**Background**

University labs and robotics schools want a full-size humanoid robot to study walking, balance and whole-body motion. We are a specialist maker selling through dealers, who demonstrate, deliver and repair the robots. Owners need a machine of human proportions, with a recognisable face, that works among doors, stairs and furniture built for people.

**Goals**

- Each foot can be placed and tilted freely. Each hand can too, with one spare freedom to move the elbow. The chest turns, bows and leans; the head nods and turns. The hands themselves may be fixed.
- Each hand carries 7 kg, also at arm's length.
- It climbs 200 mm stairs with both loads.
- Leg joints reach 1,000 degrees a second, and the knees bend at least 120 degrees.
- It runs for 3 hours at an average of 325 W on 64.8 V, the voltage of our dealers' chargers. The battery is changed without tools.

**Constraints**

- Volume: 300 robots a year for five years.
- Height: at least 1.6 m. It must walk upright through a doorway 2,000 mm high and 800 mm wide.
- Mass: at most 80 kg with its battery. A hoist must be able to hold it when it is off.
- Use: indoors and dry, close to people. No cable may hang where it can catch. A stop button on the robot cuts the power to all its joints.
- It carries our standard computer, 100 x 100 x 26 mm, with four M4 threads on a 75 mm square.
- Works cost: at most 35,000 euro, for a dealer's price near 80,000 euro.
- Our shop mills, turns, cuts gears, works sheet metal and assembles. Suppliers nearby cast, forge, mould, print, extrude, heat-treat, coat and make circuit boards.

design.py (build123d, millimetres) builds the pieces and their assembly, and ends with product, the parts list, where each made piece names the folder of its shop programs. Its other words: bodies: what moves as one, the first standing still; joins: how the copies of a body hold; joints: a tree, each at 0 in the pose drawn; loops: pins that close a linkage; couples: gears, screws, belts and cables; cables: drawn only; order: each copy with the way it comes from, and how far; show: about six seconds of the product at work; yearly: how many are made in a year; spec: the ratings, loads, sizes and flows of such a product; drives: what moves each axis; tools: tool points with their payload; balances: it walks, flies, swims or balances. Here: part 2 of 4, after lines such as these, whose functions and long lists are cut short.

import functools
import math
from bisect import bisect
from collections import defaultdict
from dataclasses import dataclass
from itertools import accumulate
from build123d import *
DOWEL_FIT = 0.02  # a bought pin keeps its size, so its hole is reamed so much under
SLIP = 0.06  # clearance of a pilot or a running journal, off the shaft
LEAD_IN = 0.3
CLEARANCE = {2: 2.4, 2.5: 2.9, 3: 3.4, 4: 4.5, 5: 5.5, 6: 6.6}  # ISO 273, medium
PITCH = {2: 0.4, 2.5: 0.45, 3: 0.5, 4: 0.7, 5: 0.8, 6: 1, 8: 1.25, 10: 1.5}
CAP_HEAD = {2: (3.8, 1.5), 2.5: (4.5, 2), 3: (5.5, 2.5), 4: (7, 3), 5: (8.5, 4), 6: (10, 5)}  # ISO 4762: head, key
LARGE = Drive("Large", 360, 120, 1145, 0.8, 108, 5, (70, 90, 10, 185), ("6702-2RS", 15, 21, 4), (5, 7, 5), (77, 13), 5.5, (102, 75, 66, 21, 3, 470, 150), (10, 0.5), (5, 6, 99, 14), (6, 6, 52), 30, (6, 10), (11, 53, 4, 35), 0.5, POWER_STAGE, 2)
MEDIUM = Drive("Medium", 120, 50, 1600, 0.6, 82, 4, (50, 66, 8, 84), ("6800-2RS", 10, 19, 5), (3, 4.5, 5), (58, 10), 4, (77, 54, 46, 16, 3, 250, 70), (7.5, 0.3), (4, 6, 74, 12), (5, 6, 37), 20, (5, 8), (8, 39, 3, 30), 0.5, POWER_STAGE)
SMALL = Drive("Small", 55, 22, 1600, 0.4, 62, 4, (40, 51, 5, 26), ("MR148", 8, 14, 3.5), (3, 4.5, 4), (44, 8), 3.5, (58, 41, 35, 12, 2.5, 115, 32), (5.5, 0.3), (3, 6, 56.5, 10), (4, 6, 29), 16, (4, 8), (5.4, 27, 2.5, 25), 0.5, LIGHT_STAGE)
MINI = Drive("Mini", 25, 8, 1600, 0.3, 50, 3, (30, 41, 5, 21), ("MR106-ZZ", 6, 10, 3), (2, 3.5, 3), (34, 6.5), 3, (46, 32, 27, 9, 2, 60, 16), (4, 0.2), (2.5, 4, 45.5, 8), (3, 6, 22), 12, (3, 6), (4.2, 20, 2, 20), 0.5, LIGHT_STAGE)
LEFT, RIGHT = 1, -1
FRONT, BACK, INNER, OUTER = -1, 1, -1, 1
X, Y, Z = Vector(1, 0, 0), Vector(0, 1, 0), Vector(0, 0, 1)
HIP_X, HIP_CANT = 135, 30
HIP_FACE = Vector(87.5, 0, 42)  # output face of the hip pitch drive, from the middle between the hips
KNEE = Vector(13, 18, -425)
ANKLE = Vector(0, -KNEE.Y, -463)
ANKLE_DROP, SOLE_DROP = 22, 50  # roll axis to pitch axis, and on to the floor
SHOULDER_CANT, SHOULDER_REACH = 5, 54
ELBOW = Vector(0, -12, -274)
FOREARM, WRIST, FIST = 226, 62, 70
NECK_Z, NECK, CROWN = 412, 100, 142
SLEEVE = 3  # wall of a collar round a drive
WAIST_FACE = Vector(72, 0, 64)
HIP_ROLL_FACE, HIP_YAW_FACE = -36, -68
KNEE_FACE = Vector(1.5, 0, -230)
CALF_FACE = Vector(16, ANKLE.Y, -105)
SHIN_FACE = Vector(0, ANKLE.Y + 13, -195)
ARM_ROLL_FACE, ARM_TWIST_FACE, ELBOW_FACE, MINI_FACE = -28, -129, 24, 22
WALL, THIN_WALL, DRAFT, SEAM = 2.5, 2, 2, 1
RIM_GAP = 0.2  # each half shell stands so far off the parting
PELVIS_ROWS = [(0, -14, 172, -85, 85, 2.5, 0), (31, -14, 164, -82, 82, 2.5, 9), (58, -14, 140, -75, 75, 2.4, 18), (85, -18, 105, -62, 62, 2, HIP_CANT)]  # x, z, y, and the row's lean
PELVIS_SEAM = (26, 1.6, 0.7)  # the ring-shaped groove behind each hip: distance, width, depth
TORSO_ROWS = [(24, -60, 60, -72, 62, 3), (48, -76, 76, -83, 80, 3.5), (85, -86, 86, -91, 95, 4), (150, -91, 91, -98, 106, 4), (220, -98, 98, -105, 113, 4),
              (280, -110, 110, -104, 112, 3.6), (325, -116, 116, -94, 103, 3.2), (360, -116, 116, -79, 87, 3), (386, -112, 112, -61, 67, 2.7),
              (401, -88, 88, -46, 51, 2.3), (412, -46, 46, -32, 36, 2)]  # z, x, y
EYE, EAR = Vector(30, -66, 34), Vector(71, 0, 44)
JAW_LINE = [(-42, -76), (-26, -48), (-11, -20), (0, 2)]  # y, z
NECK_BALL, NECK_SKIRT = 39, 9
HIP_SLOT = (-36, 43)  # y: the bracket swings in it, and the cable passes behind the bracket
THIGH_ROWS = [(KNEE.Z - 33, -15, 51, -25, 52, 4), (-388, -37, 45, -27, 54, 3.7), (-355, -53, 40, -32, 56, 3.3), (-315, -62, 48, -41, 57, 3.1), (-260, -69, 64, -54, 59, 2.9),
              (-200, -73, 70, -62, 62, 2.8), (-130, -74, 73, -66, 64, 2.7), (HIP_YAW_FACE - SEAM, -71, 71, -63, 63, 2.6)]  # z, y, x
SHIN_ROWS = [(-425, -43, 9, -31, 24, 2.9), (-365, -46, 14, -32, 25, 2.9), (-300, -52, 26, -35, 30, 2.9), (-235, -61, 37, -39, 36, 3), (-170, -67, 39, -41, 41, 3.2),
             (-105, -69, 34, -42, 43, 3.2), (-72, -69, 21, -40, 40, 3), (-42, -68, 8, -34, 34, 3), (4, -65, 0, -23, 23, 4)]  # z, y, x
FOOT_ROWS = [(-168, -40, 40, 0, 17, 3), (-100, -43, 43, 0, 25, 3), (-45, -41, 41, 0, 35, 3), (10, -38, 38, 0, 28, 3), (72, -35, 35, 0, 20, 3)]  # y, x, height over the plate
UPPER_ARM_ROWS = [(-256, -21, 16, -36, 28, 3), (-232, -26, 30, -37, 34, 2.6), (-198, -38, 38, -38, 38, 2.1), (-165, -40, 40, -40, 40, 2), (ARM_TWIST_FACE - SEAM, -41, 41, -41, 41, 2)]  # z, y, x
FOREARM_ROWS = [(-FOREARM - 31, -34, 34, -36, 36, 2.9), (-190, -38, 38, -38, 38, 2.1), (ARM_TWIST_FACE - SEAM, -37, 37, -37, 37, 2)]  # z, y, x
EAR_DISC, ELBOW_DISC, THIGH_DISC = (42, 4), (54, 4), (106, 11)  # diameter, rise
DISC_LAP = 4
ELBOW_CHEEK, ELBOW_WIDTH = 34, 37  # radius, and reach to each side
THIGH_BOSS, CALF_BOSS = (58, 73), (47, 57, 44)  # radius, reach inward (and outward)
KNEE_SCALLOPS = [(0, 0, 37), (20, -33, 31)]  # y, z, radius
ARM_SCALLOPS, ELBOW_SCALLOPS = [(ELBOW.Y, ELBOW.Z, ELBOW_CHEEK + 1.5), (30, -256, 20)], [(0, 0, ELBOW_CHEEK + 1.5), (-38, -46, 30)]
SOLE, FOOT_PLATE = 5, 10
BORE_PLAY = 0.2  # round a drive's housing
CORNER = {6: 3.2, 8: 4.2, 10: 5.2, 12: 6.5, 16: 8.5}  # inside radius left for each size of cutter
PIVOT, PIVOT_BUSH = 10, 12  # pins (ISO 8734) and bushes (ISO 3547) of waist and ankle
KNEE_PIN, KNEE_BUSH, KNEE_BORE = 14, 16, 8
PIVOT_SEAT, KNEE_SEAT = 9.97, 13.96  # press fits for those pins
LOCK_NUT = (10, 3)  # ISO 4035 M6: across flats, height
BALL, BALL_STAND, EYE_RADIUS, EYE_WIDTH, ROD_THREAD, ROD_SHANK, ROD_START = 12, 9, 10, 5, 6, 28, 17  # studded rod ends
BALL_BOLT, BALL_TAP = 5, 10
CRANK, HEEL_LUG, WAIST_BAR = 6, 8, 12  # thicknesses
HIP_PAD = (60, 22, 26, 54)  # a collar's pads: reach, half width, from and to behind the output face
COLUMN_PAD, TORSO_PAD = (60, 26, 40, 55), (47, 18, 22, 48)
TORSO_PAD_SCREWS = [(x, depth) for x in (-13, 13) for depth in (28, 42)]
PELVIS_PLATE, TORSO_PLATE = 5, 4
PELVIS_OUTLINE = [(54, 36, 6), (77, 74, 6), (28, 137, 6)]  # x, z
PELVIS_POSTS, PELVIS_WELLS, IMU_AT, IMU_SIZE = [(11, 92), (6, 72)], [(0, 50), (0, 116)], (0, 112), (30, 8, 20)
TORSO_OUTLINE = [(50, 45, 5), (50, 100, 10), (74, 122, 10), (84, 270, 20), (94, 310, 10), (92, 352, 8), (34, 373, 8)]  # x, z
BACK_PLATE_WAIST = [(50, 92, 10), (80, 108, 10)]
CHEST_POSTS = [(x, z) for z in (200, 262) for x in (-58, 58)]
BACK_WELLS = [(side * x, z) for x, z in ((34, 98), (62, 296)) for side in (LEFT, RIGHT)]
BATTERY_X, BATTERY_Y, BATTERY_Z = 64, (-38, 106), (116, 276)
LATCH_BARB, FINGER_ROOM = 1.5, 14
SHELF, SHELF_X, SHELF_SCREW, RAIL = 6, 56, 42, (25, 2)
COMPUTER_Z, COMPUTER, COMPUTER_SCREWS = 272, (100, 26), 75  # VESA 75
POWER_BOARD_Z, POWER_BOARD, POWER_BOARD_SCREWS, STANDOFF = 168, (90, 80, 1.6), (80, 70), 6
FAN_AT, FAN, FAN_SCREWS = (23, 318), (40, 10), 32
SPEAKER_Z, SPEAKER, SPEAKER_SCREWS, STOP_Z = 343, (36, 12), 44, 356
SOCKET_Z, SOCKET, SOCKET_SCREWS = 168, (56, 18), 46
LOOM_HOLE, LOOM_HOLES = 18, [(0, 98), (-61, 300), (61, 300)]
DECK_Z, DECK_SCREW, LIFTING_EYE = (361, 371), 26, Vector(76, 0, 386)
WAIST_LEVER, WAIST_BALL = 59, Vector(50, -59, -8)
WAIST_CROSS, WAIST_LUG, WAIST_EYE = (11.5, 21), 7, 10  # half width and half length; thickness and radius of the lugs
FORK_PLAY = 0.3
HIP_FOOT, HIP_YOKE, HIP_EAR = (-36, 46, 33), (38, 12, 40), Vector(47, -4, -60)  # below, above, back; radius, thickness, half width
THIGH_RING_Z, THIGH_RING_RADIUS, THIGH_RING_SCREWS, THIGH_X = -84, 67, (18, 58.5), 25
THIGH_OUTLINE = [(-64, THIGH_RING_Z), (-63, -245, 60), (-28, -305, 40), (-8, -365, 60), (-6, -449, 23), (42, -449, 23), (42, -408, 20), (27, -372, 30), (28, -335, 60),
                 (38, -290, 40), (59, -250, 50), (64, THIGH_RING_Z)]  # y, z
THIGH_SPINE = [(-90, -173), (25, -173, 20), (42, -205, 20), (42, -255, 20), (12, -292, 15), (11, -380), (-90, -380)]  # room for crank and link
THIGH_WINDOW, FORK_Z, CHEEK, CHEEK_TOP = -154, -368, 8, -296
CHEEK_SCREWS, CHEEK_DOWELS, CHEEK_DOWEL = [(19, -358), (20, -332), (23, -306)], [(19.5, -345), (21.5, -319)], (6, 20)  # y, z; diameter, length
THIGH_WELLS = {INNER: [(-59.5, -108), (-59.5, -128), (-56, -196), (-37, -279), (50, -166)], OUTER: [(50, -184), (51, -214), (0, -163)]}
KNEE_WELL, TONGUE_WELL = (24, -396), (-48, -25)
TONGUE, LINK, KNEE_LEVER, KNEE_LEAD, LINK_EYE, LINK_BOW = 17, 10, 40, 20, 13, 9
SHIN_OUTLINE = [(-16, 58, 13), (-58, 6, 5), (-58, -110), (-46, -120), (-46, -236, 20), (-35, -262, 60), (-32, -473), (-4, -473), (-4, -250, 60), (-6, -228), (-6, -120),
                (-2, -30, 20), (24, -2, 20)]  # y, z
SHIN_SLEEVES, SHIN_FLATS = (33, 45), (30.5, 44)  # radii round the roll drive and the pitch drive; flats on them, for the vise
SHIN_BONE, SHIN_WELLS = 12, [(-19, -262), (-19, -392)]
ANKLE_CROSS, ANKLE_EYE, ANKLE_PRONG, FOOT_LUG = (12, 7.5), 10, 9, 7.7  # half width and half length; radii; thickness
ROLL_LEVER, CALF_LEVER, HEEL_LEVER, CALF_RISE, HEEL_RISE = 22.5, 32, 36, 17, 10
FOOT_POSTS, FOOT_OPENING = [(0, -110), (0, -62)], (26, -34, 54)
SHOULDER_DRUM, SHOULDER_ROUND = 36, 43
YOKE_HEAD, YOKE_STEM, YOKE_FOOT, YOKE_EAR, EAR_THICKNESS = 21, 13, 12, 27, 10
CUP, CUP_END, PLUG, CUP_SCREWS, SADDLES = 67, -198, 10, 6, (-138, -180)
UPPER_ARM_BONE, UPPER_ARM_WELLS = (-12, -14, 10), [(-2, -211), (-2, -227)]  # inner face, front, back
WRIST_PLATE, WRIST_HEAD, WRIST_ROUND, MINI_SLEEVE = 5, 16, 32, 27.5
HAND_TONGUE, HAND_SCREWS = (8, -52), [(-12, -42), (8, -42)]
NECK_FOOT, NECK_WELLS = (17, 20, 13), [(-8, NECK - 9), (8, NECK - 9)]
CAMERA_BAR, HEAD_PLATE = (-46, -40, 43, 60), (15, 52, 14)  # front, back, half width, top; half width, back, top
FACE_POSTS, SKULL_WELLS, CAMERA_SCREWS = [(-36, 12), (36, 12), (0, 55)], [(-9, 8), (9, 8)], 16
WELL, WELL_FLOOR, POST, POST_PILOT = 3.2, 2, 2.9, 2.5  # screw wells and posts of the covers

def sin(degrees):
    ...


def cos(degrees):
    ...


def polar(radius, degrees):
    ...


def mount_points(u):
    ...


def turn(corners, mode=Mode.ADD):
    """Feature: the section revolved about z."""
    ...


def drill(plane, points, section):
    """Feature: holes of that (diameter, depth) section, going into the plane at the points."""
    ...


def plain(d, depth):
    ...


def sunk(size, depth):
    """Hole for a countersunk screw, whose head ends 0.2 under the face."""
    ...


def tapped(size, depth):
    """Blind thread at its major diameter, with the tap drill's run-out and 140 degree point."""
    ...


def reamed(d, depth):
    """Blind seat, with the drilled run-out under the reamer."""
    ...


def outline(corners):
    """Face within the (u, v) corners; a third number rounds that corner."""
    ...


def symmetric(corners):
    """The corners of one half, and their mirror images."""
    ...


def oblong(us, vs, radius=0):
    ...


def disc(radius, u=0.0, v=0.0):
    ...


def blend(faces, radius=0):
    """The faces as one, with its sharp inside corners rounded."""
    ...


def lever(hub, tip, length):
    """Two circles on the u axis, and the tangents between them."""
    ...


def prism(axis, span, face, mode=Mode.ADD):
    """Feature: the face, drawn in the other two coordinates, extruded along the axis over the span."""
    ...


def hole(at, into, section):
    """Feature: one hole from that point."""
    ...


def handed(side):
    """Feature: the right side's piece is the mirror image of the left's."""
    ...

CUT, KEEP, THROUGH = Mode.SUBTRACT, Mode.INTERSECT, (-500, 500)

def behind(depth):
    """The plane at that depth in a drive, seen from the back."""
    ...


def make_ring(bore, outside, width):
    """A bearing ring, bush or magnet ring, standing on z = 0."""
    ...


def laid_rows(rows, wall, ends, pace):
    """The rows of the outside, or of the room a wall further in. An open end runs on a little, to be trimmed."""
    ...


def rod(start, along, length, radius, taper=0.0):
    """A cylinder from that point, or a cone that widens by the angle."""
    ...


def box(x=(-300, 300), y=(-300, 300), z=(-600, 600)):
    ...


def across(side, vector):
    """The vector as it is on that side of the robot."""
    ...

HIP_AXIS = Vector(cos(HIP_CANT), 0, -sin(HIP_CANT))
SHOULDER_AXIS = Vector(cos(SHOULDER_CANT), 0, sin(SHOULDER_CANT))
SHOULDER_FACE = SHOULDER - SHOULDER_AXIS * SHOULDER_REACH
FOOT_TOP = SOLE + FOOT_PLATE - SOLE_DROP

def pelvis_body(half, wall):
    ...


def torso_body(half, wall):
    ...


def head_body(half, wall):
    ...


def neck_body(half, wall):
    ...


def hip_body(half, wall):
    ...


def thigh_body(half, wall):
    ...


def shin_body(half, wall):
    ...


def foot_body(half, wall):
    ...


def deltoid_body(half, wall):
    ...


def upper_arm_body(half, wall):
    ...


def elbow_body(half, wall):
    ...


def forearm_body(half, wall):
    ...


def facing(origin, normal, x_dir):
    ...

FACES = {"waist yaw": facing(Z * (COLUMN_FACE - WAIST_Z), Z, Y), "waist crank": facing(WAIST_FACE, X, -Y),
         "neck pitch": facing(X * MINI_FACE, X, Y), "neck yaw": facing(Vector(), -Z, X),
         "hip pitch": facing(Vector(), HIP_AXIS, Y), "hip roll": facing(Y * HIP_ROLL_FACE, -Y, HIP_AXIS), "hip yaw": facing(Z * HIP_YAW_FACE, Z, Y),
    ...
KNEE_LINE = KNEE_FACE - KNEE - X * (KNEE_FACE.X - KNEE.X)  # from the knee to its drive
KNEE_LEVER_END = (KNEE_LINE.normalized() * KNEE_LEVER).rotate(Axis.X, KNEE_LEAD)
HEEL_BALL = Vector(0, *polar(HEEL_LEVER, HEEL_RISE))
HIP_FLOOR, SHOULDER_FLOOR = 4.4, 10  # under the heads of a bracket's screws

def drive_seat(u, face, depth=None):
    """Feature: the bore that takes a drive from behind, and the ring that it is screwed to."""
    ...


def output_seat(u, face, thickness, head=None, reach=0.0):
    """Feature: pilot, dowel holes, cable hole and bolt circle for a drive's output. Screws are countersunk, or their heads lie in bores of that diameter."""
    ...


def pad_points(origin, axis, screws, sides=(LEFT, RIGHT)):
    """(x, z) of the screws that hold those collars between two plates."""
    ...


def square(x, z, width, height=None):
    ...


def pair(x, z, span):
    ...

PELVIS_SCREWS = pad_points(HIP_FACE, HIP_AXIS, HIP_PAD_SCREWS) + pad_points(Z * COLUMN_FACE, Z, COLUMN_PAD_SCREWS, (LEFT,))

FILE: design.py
TORSO_SCREWS = pad_points(WAIST_FACE, X, TORSO_PAD_SCREWS) + pad_points(SHOULDER_FACE, SHOULDER_AXIS, TORSO_PAD_SCREWS) + pair(0, sum(DECK_Z) / 2, 2 * DECK_SCREW)
SHELF_LEVELS = (BATTERY_Z[0], BATTERY_Z[1] + 0.4)
SHELF_SCREWS = pair(0, SHELF_LEVELS[0] - SHELF / 2, 2 * SHELF_SCREW) + pair(0, SHELF_LEVELS[1] + SHELF / 2, 2 * SHELF_SCREW)
IMU_SCREWS = pair(*IMU_AT, IMU_SIZE[0] - 8)
FAN_POINTS = [(side * x, z) for side in (LEFT, RIGHT) for x, z in square(*FAN_AT, FAN_SCREWS)[::3]]


def make_pelvis_plate():
    """Front and back plate are alike; a driver reaches the front cover's screws through the wide holes of the back one."""
    outside = Plane.XZ.offset(HIP_PAD[0] + PELVIS_PLATE)
    with BuildPart() as plate:
        prism("y", (-HIP_PAD[0] - PELVIS_PLATE, -HIP_PAD[0]), outline(symmetric(PELVIS_OUTLINE)))
        drill(outside, PELVIS_SCREWS, sunk(5, PELVIS_PLATE))
        drill(outside, PELVIS_POSTS, plain(CLEARANCE[3], PELVIS_PLATE))
        drill(outside, [(-x, z) for x, z in PELVIS_POSTS], plain(9, PELVIS_PLATE))
        drill(outside, PELVIS_WELLS + IMU_SCREWS, plain(3, PELVIS_PLATE))
    return plate.part


def make_waist_yoke():
    """Stands on the yaw drive: two prongs for the cross, and a bar for the rods."""
    face, inside, bar = FACES["waist yaw"], WAIST_CROSS[1] + FORK_PLAY, WAIST_BALL.Y + BALL_STAND
    base, back, tip, ball = face.origin.Z, inside + WAIST_LUG + 2, WAIST_BALL.X + 7, WAIST_BALL.Z
    prong = outline([(-WAIST_EYE, base), (WAIST_EYE, base), (WAIST_EYE, WAIST_EYE, WAIST_EYE), (-WAIST_EYE, WAIST_EYE, WAIST_EYE)])
    with BuildPart() as yoke:
        prism("z", (base, base + CRANK), outline(symmetric([(WAIST_EYE + 6, bar), (27, -14, 20), (27, 14, 20), (WAIST_EYE + 4, back)])))
        prism("y", (inside, back), prong)
        prism("y", (bar + WAIST_BAR, -inside), blend([prong, oblong((-WAIST_EYE - 9, WAIST_EYE + 9), (base, base + CRANK))], CORNER[16]))
        prism("y", (bar, bar + WAIST_BAR), outline(symmetric([(32, base + CRANK), (tip, ball - 7, 6), (tip, ball + 6, 6), (WAIST_EYE, WAIST_EYE + 0.5)])))
        output_seat(MEDIUM, face, CRANK)
        hole((0, back, 0), -Y, plain(PIVOT_BUSH, back - bar))
        drill(Plane.XZ.offset(-bar), pair(0, ball, 2 * WAIST_BALL.X), plain(CLEARANCE[BALL_BOLT], WAIST_BAR))
    return yoke.part


def make_waist_cross():
    width, length = WAIST_CROSS
    with BuildPart() as cross:
        prism("y", (-length, length), oblong((-width, width), (-9, 9), 3))
        hole((-width, 0, 0), X, plain(PIVOT_SEAT, 2 * width))
        hole((0, -length, 0), Y, plain(PIVOT_SEAT, 2 * length))
    return cross.part


def crank(u, length, tip=8):
    """Features: a lever on a drive's output, tapped for a rod end's stud."""
    prism("z", (0, CRANK), lever(u.roller[0] / 2 + 1, tip, length))
    output_seat(u, Plane.XY, CRANK)
    hole((length, 0, CRANK), -Z, plain(ROD_THREAD, CRANK))


def make_waist_crank():
    with BuildPart() as part:
        crank(MEDIUM, WAIST_LEVER, 11)
    return part.part


def make_calf_crank():
    with BuildPart() as part:
        crank(MEDIUM, CALF_LEVER)
    return part.part


def make_shin_crank():
    with BuildPart() as part:
        crank(MINI, ROLL_LEVER, 7)
    return part.part


def make_push_rod(span, d):
    """Tube between two rod ends whose balls are that far apart."""
    length = round(span) - 2 * ROD_START
    with BuildPart() as tube:
        add(make_ring(ROD_THREAD - PITCH[ROD_THREAD], d, length))
        for at, into in ((0, Z), (length, -Z)):
            hole(Z * at, into, plain(ROD_THREAD, ROD_START - 3))
    return tube.part


def make_torso_front_plate():
    inside, outside = Plane.XZ.offset(TORSO_PAD[0]), Plane.XZ.offset(TORSO_PAD[0] + TORSO_PLATE)
    with BuildPart() as plate:
        prism("y", (inside.origin.Y, outside.origin.Y), outline(symmetric(TORSO_OUTLINE)))
        drill(outside, TORSO_SCREWS, sunk(4, TORSO_PLATE))
        drill(outside, SHELF_SCREWS + pair(0, SOCKET_Z, SOCKET_SCREWS), sunk(3, TORSO_PLATE))
        for x, z in square(0, COMPUTER_Z, COMPUTER_SCREWS):
            hole((x, inside.origin.Y, z), -Y, sunk(4, TORSO_PLATE))
        drill(outside, CHEST_POSTS, plain(CLEARANCE[3], TORSO_PLATE))
        drill(outside, square(0, POWER_BOARD_Z, *POWER_BOARD_SCREWS) + pair(0, SPEAKER_Z, SPEAKER_SCREWS), plain(3, TORSO_PLATE))
        drill(outside, LOOM_HOLES + [(0, SOCKET_Z)], plain(LOOM_HOLE, TORSO_PLATE))
    return plate.part


def make_torso_back_plate():
    """The battery slides in through its window."""
    span = (TORSO_PAD[0], TORSO_PAD[0] + TORSO_PLATE)
    outside = facing(Y * span[1], Y, -X)
    with BuildPart() as plate:
        prism("y", span, outline(symmetric(TORSO_OUTLINE[:1] + BACK_PLATE_WAIST + TORSO_OUTLINE[3:])))
        prism("y", span, oblong((-BATTERY_X - 0.3, BATTERY_X + 0.3), SHELF_LEVELS, CORNER[12]), CUT)
        prism("y", span, oblong((-RAIL[0] - 8, RAIL[0] + 8), (SHELF_LEVELS[0] - 7, SHELF_LEVELS[1] + 7), CORNER[12]), CUT)
        drill(outside, TORSO_SCREWS, sunk(4, TORSO_PLATE))
        drill(outside, SHELF_SCREWS, plain(CLEARANCE[3], TORSO_PLATE))
        drill(outside, BACK_WELLS + FAN_POINTS, plain(3, TORSO_PLATE))
        drill(outside, pair(0, FAN_AT[1], 2 * FAN_AT[0]), plain(FAN[0] - 3, TORSO_PLATE))
        drill(outside, [(0, STOP_Z)], plain(8, TORSO_PLATE))
        drill(outside, [(0, 293)], plain(7, TORSO_PLATE))
    return plate.part


def make_battery_rail():
    """One under the battery and one over it; they also tie the two plates together."""
    depth = TORSO_PAD[0]
    with BuildPart() as rail:
        prism("z", (-SHELF, 0), oblong((-SHELF_X, SHELF_X), (-depth, depth)))
        prism("z", (-RAIL[1] - 0.2, 0), oblong((-RAIL[0] - 0.2, RAIL[0] + 0.2), THROUGH), CUT)
        for x, y in square(0, 0, 2 * SHELF_SCREW, 2 * depth):
            hole((x, y, -SHELF / 2), (0, -y, 0), tapped(3, 8))
    return rail.part


def make_power_board():
    width, height, thickness = POWER_BOARD
    with BuildPart() as board:
        prism("z", (0, thickness), oblong((-width / 2, width / 2), (-height / 2, height / 2)))
        drill(behind(0), square(0, 0, *POWER_BOARD_SCREWS), plain(3.2, thickness))
    return board.part


def make_neck_base():
    """Top of the torso frame: the ring for the neck's pitch drive, and a wing to each lifting eye."""
    (low, high), depth, face = DECK_Z, TORSO_PAD[0], FACES["neck pitch"]
    with BuildPart() as base:
        prism("z", DECK_Z, oblong((-40, 40), (-depth, depth), 4))
        prism("y", (-9, 9), outline(symmetric([(40, low, 5), (57, LIFTING_EYE.Z - 9, CORNER[10]), (LIFTING_EYE.X + 9, LIFTING_EYE.Z - 9), (LIFTING_EYE.X + 9, LIFTING_EYE.Z),
                                               (52, LIFTING_EYE.Z, 5), (38, high, CORNER[12])])))
        prism("x", (MINI_FACE - 14, MINI_FACE - 1), blend([disc(MINI_SLEEVE, 0, NECK_Z), oblong((-12, 12), (low, NECK_Z)), oblong((-30, 30), DECK_Z)], CORNER[16]))
        drive_seat(MINI, Plane(Pos(Z=NECK_Z) * face.location))
        for x, y in square(0, 0, 2 * DECK_SCREW, 2 * depth):
            hole((x, y, (low + high) / 2), (0, -y, 0), tapped(4, 8))
        drill(Plane.XY.offset(LIFTING_EYE.Z), pair(0, 0, 2 * LIFTING_EYE.X), plain(10, 9))
    return base.part


def make_neck_yoke():
    (behind_by, half, foot), outer = NECK_FOOT, MINI_FACE + WRIST_PLATE
    with BuildPart() as yoke:
        prism("y", (-half, half), outline([(outer, -WRIST_HEAD), (outer, NECK), (-behind_by, NECK), (-behind_by, NECK - foot), (18, NECK - foot, CORNER[10]),
                                           (18, 44), (MINI_FACE, 34, CORNER[16]), (MINI_FACE, -WRIST_HEAD)]))
        prism("x", THROUGH, blend([disc(WRIST_HEAD), outline(symmetric([(11, 0), (11, 60, 20), (half, NECK - 16), (half, NECK)]))], CORNER[16]), KEEP)
        output_seat(MINI, FACES["neck pitch"], WRIST_PLATE)
        output_seat(MINI, FACES["neck yaw"].offset(-NECK), foot, CAP_HEAD[3][0])
        hole((outer, 0, 56), -X, plain(7, 10))
        for x, z in NECK_WELLS:
            for way_in in (FRONT, BACK):
                hole((x, way_in * half, z), -way_in * Y, tapped(3, 7))
    return yoke.part


def make_head_frame():
    """Holds the yaw drive; its bar carries both cameras and the face."""
    (front, back, half, top), (width, tail, plate) = CAMERA_BAR, HEAD_PLATE
    with BuildPart() as frame:
        prism("z", (1, plate), blend([disc(MINI_SLEEVE + 1), outline(symmetric([(half, front), (half, back), (22, back), (22, -5), (width, 10), (width, tail)]))], CORNER[12]))
        prism("y", (front, back), outline(symmetric([(half, 1), (half, top - 14, 6), (10, top, 6)])))
        drive_seat(MINI, FACES["neck yaw"])
        bar = Plane.XZ.offset(-front)
        drill(bar, FACE_POSTS, plain(CLEARANCE[3], back - front))
        drill(bar, [p for side in (LEFT, RIGHT) for p in pair(side * EYE.X, EYE.Z, CAMERA_SCREWS)], plain(CLEARANCE[2], back - front))
        drill(bar, pair(0, EYE.Z, 2 * EYE.X) + [(0, EYE.Z)], plain(7, back - front))
        for x, z in SKULL_WELLS:
            hole((x, tail, z), -Y, tapped(3, 8))
    return frame.part


def make_hip_bracket(side):
    """A foot on the pitch output, and the drum that holds the roll drive. Its screws are reached through the drum."""
    centre, up, (below, above, back) = X * HIP_X - HIP_FACE, HIP_AXIS.cross(Y), HIP_FOOT
    foot = [(p.X, p.Z) for p in (up * below, up * above, up * (above - 6) + HIP_AXIS * 50, up * below + HIP_AXIS * 50)]
    groove = [(p.X, p.Z, 4.5) for p in (up * v + HIP_AXIS * s for v, s in ((-4.5, 3), (4.5, 3), (4.5, 30), (-4.5, 30)))]
    with BuildPart() as bracket:
        prism("y", (HIP_ROLL_FACE + 1, back), blend([disc(LARGE.d / 2 + SLEEVE, centre.X, centre.Z), outline(foot)], CORNER[16]))
        drive_seat(LARGE, Plane(Pos(centre) * FACES["hip roll"].location))
        output_seat(LARGE, FACES["hip pitch"], HIP_FLOOR, 11, 120)
        prism("y", (-7, back), outline(groove), CUT)
        handed(side)
    return bracket.part


def make_hip_yoke():
    """From the roll output, under the drum, to the yaw output."""
    (head, thickness, half), (ear_x, ear_y, ear_z) = HIP_YOKE, HIP_EAR
    front, cable = HIP_ROLL_FACE - thickness, HIP_YAW_FACE + 7
    with BuildPart() as yoke:
        prism("y", (HIP_ROLL_FACE, -HIP_ROLL_FACE), oblong((-half, half), (HIP_YAW_FACE, -46)))
        prism("y", (ear_y - EAR_THICKNESS / 2, ear_y + EAR_THICKNESS / 2), outline(symmetric([(ear_x + 6, HIP_YAW_FACE, 3), (ear_x + 6, ear_z + 6, 3), (half, -46)])))
        prism("y", THROUGH, disc(LARGE.d / 2 + SLEEVE + 1.5), CUT)
        prism("y", (front, HIP_ROLL_FACE), outline(symmetric([(half, HIP_YAW_FACE), (half, head, head)])))
        output_seat(LARGE, FACES["hip roll"], thickness)
        output_seat(LARGE, FACES["hip yaw"], HIP_FLOOR, 11, 20)
        hole((0, front, cable), Y, plain(7, -front))
        drill(Plane.XZ.offset(EAR_THICKNESS / 2 - ear_y), pair(0, ear_z, 2 * ear_x), plain(CLEARANCE[3], EAR_THICKNESS))
    return yoke.part


def make_thigh_ring():
    """Holds the hip's yaw drive in the top of the thigh."""
    top = HIP_YAW_FACE - 1
    with BuildPart() as ring:
        prism("z", (THIGH_RING_Z, top), blend([disc(LARGE.d / 2 + SLEEVE), oblong((-THIGH_X, THIGH_X), THROUGH)], CORNER[16]))
        prism("z", THROUGH, disc(THIGH_RING_RADIUS), KEEP)
        drive_seat(LARGE, FACES["hip yaw"])
        drill(Plane.XY.offset(top), square(0, 0, *(2 * v for v in THIGH_RING_SCREWS)), sunk(5, top - THIGH_RING_Z))
    return ring.part


FORK = (KNEE.X - TONGUE - FORK_PLAY, KNEE.X + TONGUE + FORK_PLAY)


def make_thigh_frame(side):
    """Two prongs round the yaw drive, the seat of the knee drive, a spine behind the link, and the knee's inner cheek."""
    inner, room = FORK[0] - CHEEK, LARGE.d / 2 + 0.6
    with BuildPart() as frame:
        prism("x", (-THIGH_X, FORK[1]), outline(THIGH_OUTLINE))
        prism("x", THROUGH, oblong((-room, room), (THIGH_WINDOW, 0), 12), CUT)
        prism("x", (THIGH_X, FORK[1]), oblong(THROUGH, (CHEEK_TOP, 0)), CUT)
        prism("x", (KNEE_FACE.X - 1, FORK[1]), outline(THIGH_SPINE), CUT)
        prism("x", FORK, oblong(THROUGH, (-500, FORK_Z)), CUT)
        prism("x", (-THIGH_X, inner), oblong(THROUGH, (-500, -322)), CUT)
        drive_seat(LARGE, FACES["knee crank"])
        drill(FACES["knee crank"].offset(THIGH_X), mount_points(LARGE), plain(10.5, THIGH_X + 1))
        hole((inner, KNEE.Y, KNEE.Z), X, plain(KNEE_SEAT, CHEEK))
        hole((inner, *KNEE_WELL), X, plain(3, CHEEK))
        drill(Plane.YZ.offset(FORK[1]), CHEEK_SCREWS, tapped(6, 14))
        drill(Plane.YZ.offset(FORK[1]), CHEEK_DOWELS, reamed(CHEEK_DOWEL[0] - DOWEL_FIT, CHEEK_DOWEL[1] - CHEEK + 1))
        drill(Plane.XY.offset(THIGH_RING_Z), square(0, 0, *(2 * v for v in THIGH_RING_SCREWS)), tapped(5, 12))
        for half, wells in THIGH_WELLS.items():
            for y, z in wells:
                hole((half * THIGH_X, y, z), -half * X, tapped(3, 8))
        handed(side)
    return frame.part


def make_knee_cheek():
    """The outer side of the knee's fork; two dowels take the link's pull into the frame."""
    with BuildPart() as cheek:
        prism("x", (-CHEEK / 2, CHEEK / 2), outline([(8, CHEEK_TOP, 8), *THIGH_OUTLINE[3:9], (34, CHEEK_TOP, 8)]))
        drill(Plane.YZ.offset(CHEEK / 2), [(KNEE.Y, KNEE.Z)], plain(KNEE_SEAT, CHEEK))
        drill(Plane.YZ.offset(CHEEK / 2), CHEEK_SCREWS, plain(CLEARANCE[6], CHEEK))
        drill(Plane.YZ.offset(CHEEK / 2), CHEEK_DOWELS, plain(CHEEK_DOWEL[0] - DOWEL_FIT, CHEEK))
        drill(Plane.YZ.offset(CHEEK / 2), [KNEE_WELL], plain(3, CHEEK))
    return cheek.part


KNEE_PIN_TOP = KNEE.X + LINK / 2 + FORK_PLAY - KNEE_FACE.X


def make_knee_crank():
    with BuildPart() as part:
        prism("z", (0, CRANK), lever(LARGE.roller[0] / 2, LINK_EYE, KNEE_LEVER))
        prism("z", (CRANK, KNEE_PIN_TOP), disc(KNEE_PIN / 2, KNEE_LEVER))
        output_seat(LARGE, Plane.XY, CRANK)
        hole((KNEE_LEVER, 0, KNEE_PIN_TOP), -Z, plain(6, KNEE_PIN_TOP))
    return part.part


def make_knee_link():
    """Bowed, so that it clears the axle when the knee is fully bent."""
    length = KNEE_LINE.length
    with BuildPart() as link:
        bar = outline([(0, -8), (KNEE_LEVER, LINK_BOW - 9, 60), (length, -9), (length, 9), (KNEE_LEVER, LINK_BOW + 9, 60), (0, 9)])
        prism("z", (-LINK / 2, LINK / 2), blend([bar, disc(LINK_EYE), disc(LINK_EYE, length)], CORNER[12]))
        drill(Plane.XY.offset(LINK / 2), [(0, 0), (length, 0)], plain(KNEE_BUSH, LINK))
    return link.part


def axle_section():
    end = (FORK[1] - FORK[0]) / 2 + CHEEK
    return [(KNEE_BORE, end, 0.5), (KNEE_PIN, end, 0.5), (KNEE_PIN, -end, 0.5), (KNEE_BORE, -end, 0.5)]


def make_knee_axle():
    """Hollow: the shin's cable comes in at its end, and leaves between the ears."""
    with BuildPart() as axle:
        turn(axle_section())
        hole((KNEE_PIN, 0, 0), -X, plain(6.5, KNEE_PIN))
    return axle.part


def make_shin_frame(side):
    """Tongue and lever at the knee, the seats of both ankle drives, and the ankle's fork."""
    swell, gap, flat = SHIN_FACE.Z, ANKLE_CROSS[1] + FORK_PLAY, CALF_FACE.X - 1
    sides = [(ANKLE_PRONG, ANKLE.Z - ANKLE_PRONG, ANKLE_PRONG), (ANKLE_PRONG, -420, 30), (SHIN_BONE, -402, 30), (SHIN_BONE, swell), (TONGUE, swell), (TONGUE, 70)]
    with BuildPart() as frame:
        prism("x", (-40, 40), blend([outline(SHIN_OUTLINE), disc(SHIN_SLEEVES[1], CALF_FACE.Y, CALF_FACE.Z)], CORNER[16]))
        prism("y", THROUGH, blend([outline(symmetric(sides)), disc(SHIN_SLEEVES[0], 0, swell)], CORNER[16]), KEEP)
        prism("z", THROUGH, oblong((-SHIN_FLATS[0], SHIN_FLATS[0]), (CALF_FACE.Y - SHIN_FLATS[1], CALF_FACE.Y + SHIN_FLATS[1])), KEEP)
        prism("x", (flat, TONGUE), oblong(THROUGH, (-154, -56)), CUT)
        prism("y", (KNEE_LEVER_END.Y - LINK_EYE - 2, 60), oblong((-LINK / 2 - 0.5, LINK / 2 + 0.5), (-44, 90), LINK / 2 + 0.5), CUT)
        prism("x", THROUGH, oblong((ANKLE.Y - gap, ANKLE.Y + gap), (-500, ANKLE.Z + 18), CORNER[8]), CUT)
        for half in (INNER, OUTER):
            prism("x", (half * 4, half * SHIN_BONE), oblong((-28, -10), (-380, -274), 9), CUT)
        drive_seat(MEDIUM, FACES["calf crank"])
        drive_seat(MINI, FACES["shin crank"])
        drill(Plane.YZ.offset(TONGUE), [(0, 0)], plain(KNEE_BUSH, 2 * TONGUE))
        drill(Plane.YZ.offset(TONGUE), [(KNEE_LEVER_END.Y, KNEE_LEVER_END.Z)], plain(KNEE_SEAT, 2 * TONGUE))
        hole((-TONGUE, -22, -35), X, plain(7, TONGUE))
        drill(Plane.YZ.offset(SHIN_BONE), SHIN_WELLS, plain(3, 2 * SHIN_BONE))
        for half in (INNER, OUTER):
            hole((half * TONGUE, *TONGUE_WELL), -half * X, tapped(3, 8))
        hole(ANKLE + Y * 15, -Y, plain(PIVOT_SEAT, 30))
        handed(side)
    return frame.part


def make_ankle_cross(side):
    """Rolls in the shin's fork, pushed by its arm; the foot pitches on its lower eye."""
    width, length = ANKLE_CROSS
    with BuildPart() as cross:
        prism("x", (-ROLL_LEVER - 10, width), blend([oblong((-length, length), (-ANKLE_DROP, ANKLE_EYE)), disc(ANKLE_EYE, 0, -ANKLE_DROP)], CORNER[12]))
        prism("y", THROUGH, outline([(width, -40), (width, ANKLE_EYE, ANKLE_EYE), (-5, ANKLE_EYE, 10), (-ROLL_LEVER - 7, 6, 5), (-ROLL_LEVER - 7, -6.5, 5),
                                     (-width, -6.5, CORNER[8]), (-width, -40)]), KEEP)
        prism("y", (0, 20), oblong((-40, -width), (-20, 20)), CUT)
        hole((0, length, 0), -Y, plain(PIVOT_BUSH, 2 * length))
        hole((width, 0, -ANKLE_DROP), -X, plain(PIVOT_BUSH, 2 * width))
        hole((-ROLL_LEVER, 0, 0), -Y, plain(CLEARANCE[BALL_BOLT], length))
        handed(side)
    return cross.part


def sole_outline():
    rows = laid_rows(FOOT_ROWS, 0, ((30, "dome"), (28, "dome")), 16)
    rim = [(r[2], r[0]) for r in rows] + [(r[1], r[0]) for r in rows[::-1]]
    return Face(Wire([Edge.make_spline([Vector(p) for p in rim], periodic=True)]))


def make_foot_plate(side):
    """Two lugs for the ankle's cross, and the heel's lug for the pitch rod."""
    inside, heel = ANKLE_CROSS[0] + FORK_PLAY, HEEL_BALL
    ground = oblong((-40, 60), (FOOT_TOP - 2, FOOT_TOP))
    with BuildPart() as foot:
        prism("z", (FOOT_TOP - FOOT_PLATE, FOOT_TOP), sole_outline())
        lug = blend([ground, outline(symmetric([(15, FOOT_TOP - 1), (9, ANKLE_EYE, 9.5)]))], CORNER[10])
        for half in (INNER, OUTER):
            prism("x", (half * inside, half * (inside + FOOT_LUG)), lug)
            prism("z", (FOOT_TOP - 6, FOOT_TOP), oblong((half * 8, half * 30), (-140, -44), 9), CUT)
        spur = outline([(heel.Y - 7, FOOT_TOP - 1), (heel.Y + 11, FOOT_TOP - 1), (heel.Y + 6.5, heel.Z + 7, 6.5), (heel.Y - 7, heel.Z + 7, 6.5)])
        prism("x", (-BALL_STAND, -BALL_STAND - HEEL_LUG), blend([ground, spur], CORNER[10]))
        hole((inside + FOOT_LUG, 0, 0), -X, plain(PIVOT_SEAT, 2 * (inside + FOOT_LUG)))
        hole(heel - X * BALL_STAND, -X, plain(CLEARANCE[BALL_BOLT], HEEL_LUG))
        for x, y in FOOT_POSTS:
            hole((x, y, FOOT_TOP - FOOT_PLATE), Z, [*plain(6.5, 6), (CLEARANCE[3], 6), (CLEARANCE[3], FOOT_PLATE)])
        handed(side)
    return foot.part


def make_sole():
    with BuildPart() as sole:
        prism("z", (0, SOLE), sole_outline())
        drill(Plane.XY.offset(SOLE), FOOT_POSTS, plain(8, SOLE))
    return sole.part


def make_shoulder_bracket():
    """Drawn about the roll axis, with its foot toward -x. Its screws are reached through the drum."""
    half = -ARM_ROLL_FACE - 1
    with BuildPart() as bracket:
        prism("y", (-half, half), outline([(-SHOULDER_REACH, -SHOULDER_DRUM), (SHOULDER_DRUM, -SHOULDER_DRUM, SHOULDER_DRUM), (SHOULDER_DRUM, SHOULDER_DRUM, SHOULDER_DRUM), (-SHOULDER_REACH, SHOULDER_DRUM)]))
        prism("x", THROUGH, disc(SHOULDER_ROUND), KEEP)
        drive_seat(SMALL, FACES["shoulder roll"])
        output_seat(MEDIUM, facing(-X * SHOULDER_REACH, X, Y), SHOULDER_FLOOR, 9.5, 90)
        prism("y", (-5, half), oblong((-42, 0), (-3.5, 3.5), 3.5), CUT)
    return bracket.part


def arm_yoke(face, thickness, offset):
    """Features: from an output that faces -y at that distance, down to the output of a twist drive that lies so far along x."""
    foot, front, ear, top = ARM_TWIST_FACE, -face - thickness, EAR_THICKNESS / 2, ARM_TWIST_FACE + YOKE_FOOT
    stem = [(offset + x, *rest) for x, *rest in symmetric([(32, foot), (32, top), (YOKE_STEM, top, CORNER[12]), (YOKE_STEM, -60, 40 * bool(offset))])]
    prism("x", (-50, 50), outline([(front, YOKE_HEAD), (front, -50, 40), (-29, top - 1, 5), (-29, foot), (20, foot), (20, top), (-22, top, CORNER[10]), (-22, -84), (-face, -72, 20), (-face, YOKE_HEAD)]))
    prism("y", THROUGH, blend([disc(YOKE_HEAD), outline(stem[:4] + [(YOKE_STEM, 0), (-YOKE_STEM, 0)] + stem[4:])], CORNER[16]), KEEP)
    for side in (LEFT, RIGHT):
        for corners in ([(18.5, ear, CORNER[6]), (18.5, 12), (13, 21), (40, 21), (40, ear)], [(18.5, -ear, CORNER[6]), (20, -22), (15, -31), (40, -31), (40, -ear)]):
            prism("z", (foot, top + 10), outline([(offset + side * x, *rest) for x, *rest in corners]), CUT)
    output_seat(SMALL, facing(-Y * face, -Y, X), thickness)
    output_seat(SMALL, facing((offset, 0, foot), Z, Y), YOKE_FOOT, CAP_HEAD[4][0])
    hole((offset * 0.8, front, -48), Y, plain(7, thickness))
    drill(Plane.XZ.offset(ear), pair(offset, foot + YOKE_FOOT / 2 + 1, 2 * YOKE_EAR), plain(CLEARANCE[3], EAR_THICKNESS))


ARM_YOKE_PLATE, ELBOW_YOKE_PLATE = 8, 7


def make_shoulder_yoke():
    with BuildPart() as yoke:
        arm_yoke(-ARM_ROLL_FACE, ARM_YOKE_PLATE, 0)
    return yoke.part


def make_elbow_yoke(side):
    """Drawn like the shoulder yoke, and fitted a quarter turn round."""
    with BuildPart() as yoke:
        arm_yoke(ELBOW_FACE, ELBOW_YOKE_PLATE, -ELBOW.Y)
        handed(side)
    return yoke.part


def cup_section():
    end, bore, through = CUP_END - ARM_TWIST_FACE, SMALL.d + BORE_PLAY, SMALL.roller[1] - 4
    return [(through, -1), (CUP, -1, LEAD_IN), (CUP, end), (bore, end, LEAD_IN), (bore, -SMALL.nose), (through, -SMALL.nose)]

def cup_screws(level, start=0):
    """Planes of the radial screws between a cup and its plug."""
    return [facing((*polar(CUP / 2, angle), level), (*polar(1, angle), 0), Z) for angle in range(start, start + 360, 360 // CUP_SCREWS)]


def make_arm_cup():
    """The tube that holds a twist drive, and carries the arm past it."""
    with BuildPart() as cup:
        turn(cup_section())
        drill(Plane.XY.offset(-1), mount_points(SMALL), sunk(SMALL.mount[0], SMALL.seat))
        for plane in cup_screws(CUP_END - ARM_TWIST_FACE + PLUG / 2):
            drill(plane, [(0, 0)], sunk(3, 4))
    return cup.part


def plug(start):
    """Features: the spigot that a cup is screwed to, with a way for the cable."""
    prism("z", (CUP_END, CUP_END + PLUG), disc((SMALL.d + BORE_PLAY - SLIP) / 2))
    prism("z", (CUP_END - 2, CUP_END), disc(CUP / 2))
    for plane in cup_screws(CUP_END + PLUG / 2, start):
        drill(plane, [(0, 0)], tapped(3, 11))
    prism("z", (CUP_END + 2, CUP_END + PLUG), Rot(Z=210 + start) * oblong((-4.5, 27.5), (-4.5, 4.5), 4.5), CUT)
    hole((*polar(23, 210 + start), CUP_END + PLUG), -Z, plain(7, PLUG + 2))


def make_upper_arm_bracket(side):
    inner, front, back = UPPER_ARM_BONE
    sleeve = disc(SMALL.d / 2 + SLEEVE, ELBOW.Y, ELBOW.Z)
    with BuildPart() as bracket:
        prism("x", (inner, ELBOW_FACE - 1), blend([sleeve, oblong((front, back), (ELBOW.Z, CUP_END)), oblong((-22, 22), (CUP_END - 2, CUP_END))], CORNER[12]))
        prism("x", (ELBOW_FACE - SMALL.nose - SMALL.case, inner), sleeve)
        plug(-30)
        drive_seat(SMALL, Plane(Pos(ELBOW) * FACES["elbow"].location))
        for y, z in UPPER_ARM_WELLS:
            hole((inner, y, z), X, tapped(3, 8))
            hole((ELBOW_FACE - 1, y, z), -X, tapped(3, 8))
        handed(side)
    return bracket.part


def make_forearm_bracket():
    with BuildPart() as bracket:
        prism("x", (-14, MINI_FACE - 1), blend([disc(MINI_SLEEVE, 0, -FOREARM), oblong((-25, 25), (CUP_END - 2, CUP_END))], CORNER[8]))
        plug(0)
        drive_seat(MINI, Plane(Pos(Z=-FOREARM) * FACES["wrist pitch"].location))
    return bracket.part


def make_wrist_link(side):
    """Joins the two wrist outputs, a quarter turn apart."""
    half, middle = MINI_FACE + WRIST_PLATE, -WRIST / 2
    taper = outline(symmetric([(half, -100), (half, -36, 30), (WRIST_HEAD - 3, WRIST_HEAD, WRIST_HEAD)]))
    with BuildPart() as link:
        prism("x", (-half, half), taper)
        prism("y", THROUGH, Pos(0, -WRIST) * Rot(Z=180) * taper, KEEP)
        prism("z", THROUGH, disc(WRIST_ROUND), KEEP)
        prism("x", (-half, MINI_FACE), disc(MINI_SLEEVE + 1), CUT)
        prism("y", (-MINI_FACE, half), disc(MINI_SLEEVE + 1, 0, -WRIST), CUT)
        output_seat(MINI, FACES["wrist pitch"], WRIST_PLATE)
        output_seat(MINI, Plane(Pos(Z=-WRIST) * FACES["wrist yaw"].location), WRIST_PLATE)
        hole((half, -14, middle + 1), -X, plain(4.5, 2 * half))
        hole((14, -half, middle - 1), Y, plain(4.5, 2 * half))
        handed(side)
    return link.part


def make_hand_frame():
    half, end = HAND_TONGUE
    with BuildPart() as frame:
        prism("y", (1 - MINI_FACE, MINI.nose + MINI.case - MINI_FACE), blend([disc(MINI_SLEEVE), oblong((-half, half), (end, 0), 3)], CORNER[12]))
        drive_seat(MINI, FACES["wrist yaw"])
        drill(Plane.YZ.offset(half), HAND_SCREWS, plain(4, 2 * half))
    return frame.part


# ================================================================ more bought parts
def make_button_screw(size, length):
    """ISO 7380."""
    head, height, key = {3: (5.7, 1.65, 2), 6: (10.5, 3.3, 4)}[size]
    with BuildPart() as screw:
        turn([(0, height), (0.5 * head, height), (0.9 * head, 0.4 * height), (head, 0), (size, 0), (size, -length), (0, -length)])
        with BuildSketch(Plane.XY.offset(height)):
            RegularPolygon(key / 2, 6, major_radius=False)
        extrude(amount=-0.6 * height, mode=CUT)
    return screw.part


def make_tapping_screw(length):
    """Pan head screw 2.9 for plastics."""
    with BuildPart() as screw:
        turn([(0, 2.4), (3.6, 2.4), (5.5, 1.4), (5.5, 0), (2.9, 0), (2.9, 2.3 - length), (0.6, -length), (0, -length)])
    return screw.part


def make_dowel(d, length):
    with BuildPart() as pin:
        turn([(0, 0), (d, 0, 0.5), (d, length, 0.5), (0, length)])
    return pin.part


def make_rod_end():
    """The ball's centre is the origin, its stud lies along x, and the shank along z."""
    with BuildPart() as end:
        prism("x", (-EYE_WIDTH / 2, EYE_WIDTH / 2), disc(EYE_RADIUS))
        prism("z", (EYE_RADIUS - 1, ROD_SHANK), disc(ROD_THREAD / 2))
        Sphere(BALL / 2 + 0.05, rotation=(0, 90, 0), mode=CUT)
    return end.part


def make_lock_nut():
    with BuildPart() as nut:
        with BuildSketch():
            RegularPolygon(LOCK_NUT[0] / 2, 6, major_radius=False)
            Circle(ROD_THREAD / 2, mode=CUT)
        extrude(amount=LOCK_NUT[1])
    return nut.part


def make_grommet():
    with BuildPart() as grommet:
        bore, lip = LOOM_HOLE - 3, LOOM_HOLE + 2
        turn([(bore, -1), (lip, -1), (lip, 0), (LOOM_HOLE, 0), (LOOM_HOLE, TORSO_PLATE), (lip, TORSO_PLATE), (lip, TORSO_PLATE + 1), (bore, TORSO_PLATE + 1)])
    return grommet.part


def make_ball_stud():
    with BuildPart() as stud:
        Sphere(BALL / 2)
        prism("z", (-BALL_STAND - CRANK, 0), disc(ROD_THREAD / 2))
        with BuildSketch(Plane.XY.offset(-BALL_STAND)):
            RegularPolygon(4, 6, major_radius=False)
        extrude(amount=2.5)
    return stud.part


def make_tapped_ball():
    with BuildPart() as ball:
        Sphere(BALL / 2)
        prism("z", (-BALL_STAND, 0), disc(BALL_BOLT / 2 + 1))
        with BuildSketch(Plane.XY.offset(-BALL_STAND)):
            RegularPolygon(4, 6, major_radius=False)
        extrude(amount=2.5)
        hole(-Z * BALL_STAND, Z, plain(BALL_BOLT, BALL_TAP))
    return ball.part


def make_battery():
    """A rib above and below runs in the rails; a sprung latch on each side catches behind the back plate."""
    (front, back), middle, catch = BATTERY_Y, sum(BATTERY_Z) / 2, TORSO_PAD[0] - 0.1
    with BuildPart() as pack:
        prism("y", BATTERY_Y, oblong((-BATTERY_X, BATTERY_X), BATTERY_Z, 8))
        fillet(pack.faces().sort_by(Axis.Y)[-1].edges(), 6)
        prism("y", (front, catch), oblong((-RAIL[0], RAIL[0]), (BATTERY_Z[0] - RAIL[1], BATTERY_Z[1] + RAIL[1])))
        prism("y", (back - 14, back), oblong((-38, 38), (BATTERY_Z[1] - 42, BATTERY_Z[1] - 20), 8), CUT)
        for side in (LEFT, RIGHT):
            prism("x", (side * (BATTERY_X - 5), side * BATTERY_X), oblong((0, back), (middle - 12, middle + 12)), CUT)
            arm = [(-2, 0), (0, 0), (0, catch - 7), (LATCH_BARB, catch - 1), (LATCH_BARB, catch), (0, catch), (0, back), (-2, back)]
            prism("z", (middle - 10, middle + 10), outline([(side * (BATTERY_X + x), y) for x, y in arm]))
    return pack.part


def make_module(width, height, thickness, points=(), size=3, depth=6):
    """A boxed unit that stands on z = 0, with holes in that face."""
    with BuildPart() as unit:
        prism("z", (0, thickness), oblong((-width / 2, width / 2), (-height / 2, height / 2), 3))
        if points:
            drill(behind(0), points, plain(size, depth))
    return unit.part


def make_computer():
    side, thickness = COMPUTER
    with BuildPart() as unit:
        add(make_module(side, side, thickness, square(0, 0, COMPUTER_SCREWS), 4, 8))
        with BuildSketch(Plane.XY.offset(thickness)), GridLocations(8, 0, 11, 1):
            Rectangle(5, side)
        extrude(amount=-8, mode=CUT)
    return unit.part


def make_fan():
    side, thickness = FAN
    with BuildPart() as fan:
        add(make_module(side, side, thickness, square(0, 0, FAN_SCREWS), CLEARANCE[3], thickness))
        with BuildSketch():
            Circle(side / 2 - 1.5)
            Circle(9, mode=CUT)
            with PolarLocations(14, 7):
                Rectangle(14, 2.5, rotation=25, mode=CUT)
        extrude(amount=thickness, mode=CUT)
    return fan.part


def make_loudspeaker():
    d, thickness = SPEAKER
    with BuildPart() as speaker:
        add(make_module(SPEAKER_SCREWS + 8, 10, 4, pair(0, 0, SPEAKER_SCREWS), CLEARANCE[3], 4))
        turn([(0, 0), (d, 0), (d, thickness), (d - 4, thickness), (10, thickness - 5), (0, thickness - 4)])
    return speaker.part


def make_camera():
    with BuildPart() as camera:
        add(make_module(22, 18, 9, pair(0, 0, CAMERA_SCREWS), 2, 5))
        prism("z", (9, CAMERA_BAR[0] - EYE.Y - 1), Face(Wire.make_ellipse(8.6, 5.1)))
    return camera.part


def make_stop_button():
    with BuildPart() as button:
        turn([(0, -TORSO_PLATE), (8, -TORSO_PLATE), (8, 0), (16, 0), (16, 37, 1), (0, 37)])
    return button.part


def make_standoff():
    with BuildPart() as post:
        with BuildSketch():
            RegularPolygon(2.5, 6, major_radius=False)
        extrude(amount=STANDOFF)
        prism("z", (-TORSO_PLATE, 0), disc(1.5))
        hole(Z * STANDOFF, -Z, plain(3, 5))
    return post.part


def make_lifting_eye():
    with BuildPart() as eye:
        turn([(0, -9), (10, -9), (10, 0), (13, 0), (13, 20, 1.5), (0, 20)])
        prism("x", (-3, 3), disc(8, 0, 26))
        prism("x", (-3, 3), disc(4.5, 0, 26), CUT)
    return eye.part


# ================================================================ covers
@dataclass(frozen=True)
class Half:
    """A moulded half shell. Its openings run out to the parting; its windows, and its screw wells, are formed from outside.
    Wells and posts are given by the points where they stand on the frame."""
    body: object
    pull: Vector
    wall: float
    openings: list
    wells: list = ()
    posts: list = ()
    windows: list = ()
    ribs: list = ()

    def layer(self, depth):
        return self.body(round(sum(self.pull)), depth).translate(self.pull * RIM_GAP)

    @functools.cached_property
    def outside(self):
        return self.layer(0)

    @functools.cached_property
    def room(self):
        bosses = [rod(at, self.pull, 90, WELL + 1.5, 0.7) for at in self.wells]
        bosses += [rod(at, self.pull, 90, POST, 0.8) - rod(at, self.pull, 24, POST_PILOT / 2, -0.6) for at in self.posts]
        return self.layer(self.wall).cut(*bosses, *self.ribs)

    @functools.cached_property
    def recesses(self):
        return [*self.windows, *(rod(Vector(at) + self.pull * WELL_FLOOR, self.pull, 90, WELL, 0.7) + rod(at, self.pull, WELL_FLOOR, CLEARANCE[3] / 2) for at in self.wells)]


@functools.cache
def moulded(shell, half):
    form = shell(half)
    with BuildPart() as cover:
        add(form.outside)
        for tool in (form.room, *form.openings, *form.recesses):
            add(tool, mode=CUT)
    return cover.part


def cover(shell, half, side=LEFT):
    shape = moulded(shell, half)
    with BuildPart() as part:
        add(shape)
        handed(side)
    return part.part


def slab(axis, span, face):
    with BuildPart() as tool:
        prism(axis, span, face)
    return tool.part.solid()


def beyond(at, outward, pull):
    """What trims an open end: all beyond that point, with draft."""
    normal = outward * cos(0.6) + pull * sin(0.6)
    return Plane(at, z_dir=normal, x_dir=outward.cross(pull)).location * box((-150, 150), (-150, 150), (0, 30))


def scallop(pull, reach, y, z, radius):
    """A round opening from the parting, where the next link swings."""
    return rod(Vector(0, y, z) + pull * reach, -pull, reach + 2, radius, 1)


def pelvis_shell(half):
    x, low, high, *_ = PELVIS_ROWS[-1]
    plate, pull = half * (HIP_PAD[0] + PELVIS_PLATE), Y * half
    mouths = [beyond((side * x, 0, (low + high) / 2), across(side, HIP_AXIS), pull) for side in (LEFT, RIGHT)]
    fixing = {"posts": [(x, plate, z) for x, z in PELVIS_POSTS]} if half == FRONT else {"wells": [(x, plate, z) for x, z in PELVIS_WELLS]}
    under = pelvis_body(half, PELVIS_SEAM[2]).translate(pull * RIM_GAP)
    seams = [rod(across(side, HIP_FACE - HIP_AXIS * PELVIS_SEAM[0]), across(side, HIP_AXIS), PELVIS_SEAM[1], 82) - under for side in (LEFT, RIGHT)]
    return Half(pelvis_body, pull, WALL, [*mouths, rod(Z * 140, Z, 60, MEDIUM.d / 2 + SLEEVE + 0.6)], windows=seams, **fixing)


def torso_shell(half):
    plate, pull, collar_radius = half * (TORSO_PAD[0] + TORSO_PLATE), Y * half, MEDIUM.d / 2 + SLEEVE
    openings = [beyond(Z * TORSO_ROWS[0][0], -Z, pull), rod(Z * 380, Z, 60, NECK_BALL + 3.5)]
    for side in (LEFT, RIGHT):
        openings += [rod(across(side, SHOULDER_FACE - SHOULDER_AXIS * 20), across(side, SHOULDER_AXIS), 40, collar_radius + 0.8),
                     rod((side * 40, 0, WAIST_FACE.Z), X * side, 70, collar_radius + 3), rod(across(side, LIFTING_EYE), Z, 40, 7.2)]
        if half == FRONT:
            openings.append(slab("y", (-120, 5), outline([(side * x, *rest) for x, *rest in ((31, 15), (55, 56, 30), (56, 112, 12), (130, 112), (130, 15))])))
    if half == FRONT:
        return Half(torso_body, pull, WALL, openings, posts=[(x, plate, z) for x, z in CHEST_POSTS])
    edge, latch = BATTERY_X + 1.5, sum(BATTERY_Z) / 2
    bay = [(edge, BATTERY_Z[0] - 3, 9), (edge, latch - 16, 4), (edge + FINGER_ROOM, latch - 12, 8), (edge + FINGER_ROOM, latch + 12, 8), (edge, latch + 16, 4), (edge, BATTERY_Z[1] + 3, 9)]
    windows = [slab("y", (70, 130), outline(symmetric(bay))), rod((0, 70, STOP_Z), Y, 40, 8.6, 1)]
    windows += [slab("y", (80, 130), oblong((side * 5, side * 44), (z - 2, z + 2), 1.5)) for side in (LEFT, RIGHT) for z in range(FAN_AT[1] - 16, FAN_AT[1] + 17, 8)]
    return Half(torso_body, pull, WALL, openings, wells=[(x, plate, z) for x, z in BACK_WELLS], windows=windows)


def head_shell(half):
    ears = rod((-100, 0, EAR.Z), X, 200, EAR_DISC[0] / 2 - DISC_LAP)
    if half == FRONT:
        jaw = slab("x", (-100, 100), outline([JAW_LINE[0], *((*p, 60) for p in JAW_LINE[1:-1]), JAW_LINE[-1], (5, JAW_LINE[-1][1] + 10), (5, JAW_LINE[0][1])]))
        eyes = [slab("y", (-90, -50), Pos(side * EYE.X, EYE.Z) * Face(Wire.make_ellipse(9, 5.5))) for side in (LEFT, RIGHT)]
        return Half(head_body, -Y, THIN_WALL, [jaw, ears], posts=[(x, CAMERA_BAR[0], z) for x, z in FACE_POSTS], windows=eyes)
    nape = slab("x", (-100, 100), outline([(-5, 2), (100, -3), (100, -90), (-5, -90)]))
    return Half(head_body, Y, THIN_WALL, [nape, ears], wells=[(x, HEAD_PLATE[1], z) for x, z in SKULL_WELLS])


def neck_shell(half):
    return Half(neck_body, Y, THIN_WALL, [beyond(-Z * NECK_SKIRT, -Z, Y), beyond(Z * (NECK - 1), Z, Y)], wells=[(x, NECK_FOOT[1], z) for x, z in NECK_WELLS])


def ear_fixing(half, points):
    """One screw goes through a well, an ear of the frame, and into the post of the other half."""
    return {"wells" if half == BACK else "posts": points}


def hip_shell(half):
    edge = HIP_SLOT[half == BACK]
    slot = slab("x", (-80, 80), outline([(-half, -39), (edge, -38, 4), (edge, 70), (-half, 70)]))
    return Half(hip_body, Y * half, WALL, [beyond(Z * HIP_YAW_FACE, -Z, Y * half), slot],
                **ear_fixing(half, [(x, HIP_EAR.Y + half * EAR_THICKNESS / 2, z) for x, z in pair(0, HIP_EAR.Z, 2 * HIP_EAR.X)]))


def thigh_shell(half):
    edge = FORK[half > 0] + half * 0.7
    slot = slab("y", (-100, 100), outline([(-half * 2, FORK_Z + 12), (edge, FORK_Z + 11, 3), (edge, -500), (-half * 2, -500)]))
    window = [rod((-THIGH_BOSS[1] + WALL + 1, 0, KNEE_FACE.Z), -X, 10, THIGH_DISC[0] / 2 - DISC_LAP)] if half == INNER else []
    wells = [*((half * THIGH_X, y, z) for y, z in THIGH_WELLS[half]), (FORK[half > 0] + half * CHEEK, *KNEE_WELL)]
    return Half(thigh_body, X * half, WALL, [beyond(Z * THIGH_ROWS[-1][0], Z, X * half), slot], wells=wells, windows=window)


def shin_shell(half):
    pull, reach = X * half, 28 if half == OUTER else 16
    tendon = slab("y", (-2, 60), outline([(-half * 2, -254 if half == OUTER else -340), (half * reach, -268 if half == OUTER else -360, 6), (half * min(reach, 18), -440), (-half * 2, -440)]))
    openings = [beyond(Z * SHIN_ROWS[0][0], -Z, pull), beyond(Z * SHIN_ROWS[-1][0], Z, pull), *(scallop(pull, 60, *place) for place in KNEE_SCALLOPS), tendon]
    return Half(shin_body, pull, WALL, openings, wells=[*((half * SHIN_BONE, y, z) for y, z in SHIN_WELLS), (half * TONGUE, *TONGUE_WELL)])


def foot_shell(half):
    width, front, back = FOOT_OPENING
    return Half(foot_body, Z, WALL, [], posts=[(x, y, FOOT_TOP) for x, y in FOOT_POSTS], windows=[slab("z", (FOOT_TOP + 5, 20), oblong((-width, width), (front, back), 10))])


def deltoid_shell(half):
    armpit = slab("y", (-half, half * 28), outline([(-60, -68), (-10, -64), (10, -17), (60, -17), (60, 60), (-60, 60)]))
    return Half(deltoid_body, Y * half, THIN_WALL, [beyond(Z * ARM_TWIST_FACE, -Z, Y * half), armpit],
                **ear_fixing(half, [(x, half * EAR_THICKNESS / 2, z) for x, z in pair(0, ARM_TWIST_FACE + YOKE_FOOT / 2 + 1, 2 * YOKE_EAR)]))


def upper_arm_shell(half):
    pull, reach = X * half, 50 if half == OUTER else ELBOW_WIDTH - 6
    window = [rod(ELBOW - X * (ELBOW_WIDTH - 2), -X, 10, ELBOW_DISC[0] / 2 - DISC_LAP)] if half == INNER else []
    return Half(upper_arm_body, pull, THIN_WALL, [beyond(Z * UPPER_ARM_ROWS[-1][0], Z, pull), *(scallop(pull, reach, *place) for place in ARM_SCALLOPS)],
                wells=[(ELBOW_FACE - 1 if half == OUTER else UPPER_ARM_BONE[0], y, z) for y, z in UPPER_ARM_WELLS], windows=window)


def elbow_shell(half):
    pull, reach = X * half, ELBOW_FACE if half == OUTER else 50
    return Half(elbow_body, pull, THIN_WALL, [beyond(Z * ARM_TWIST_FACE, -Z, pull), *(scallop(pull, reach, *place) for place in ELBOW_SCALLOPS)],
                **ear_fixing(-half, [(half * EAR_THICKNESS / 2, y, z) for y, z in pair(-ELBOW.Y, ARM_TWIST_FACE + YOKE_FOOT / 2 + 1, 2 * YOKE_EAR)]))


def forearm_shell(half):
    """Two saddle ribs sit on the cup, so that one screw holds it."""
    saddles = [Solid.revolve(Face(Wire.make_polygon([(-r, 0, z + rise) for r, rise in ((CUP / 2 + 0.1, -0.4), (45, -0.9), (45, 0.9), (CUP / 2 + 0.1, 0.4))])), 360, Axis.Z) for z in SADDLES]
    cheek = MINI_FACE + WRIST_PLATE + 3.5
    notch = slab("y", (-60, 60), outline([(-2, 2 - FOREARM), (cheek, 1 - FOREARM, 3), (cheek, -300), (-2, -300)]))
    return Half(forearm_body, X, THIN_WALL, [beyond(Z * FOREARM_ROWS[-1][0], Z, X), notch], wells=[(CUP / 2, 0, CUP_END + PLUG / 2)], ribs=saddles)


def make_pelvis_front_cover():
    return cover(pelvis_shell, FRONT)


def make_pelvis_back_cover():
    return cover(pelvis_shell, BACK)


def make_chest_cover():
    return cover(torso_shell, FRONT)


def make_back_cover():
    return cover(torso_shell, BACK)


def make_face():
    return cover(head_shell, FRONT)


def make_skull():
    return cover(head_shell, BACK)


def make_neck_cover():
    return cover(neck_shell, BACK)


def make_hip_front_cover():
    return cover(hip_shell, FRONT)
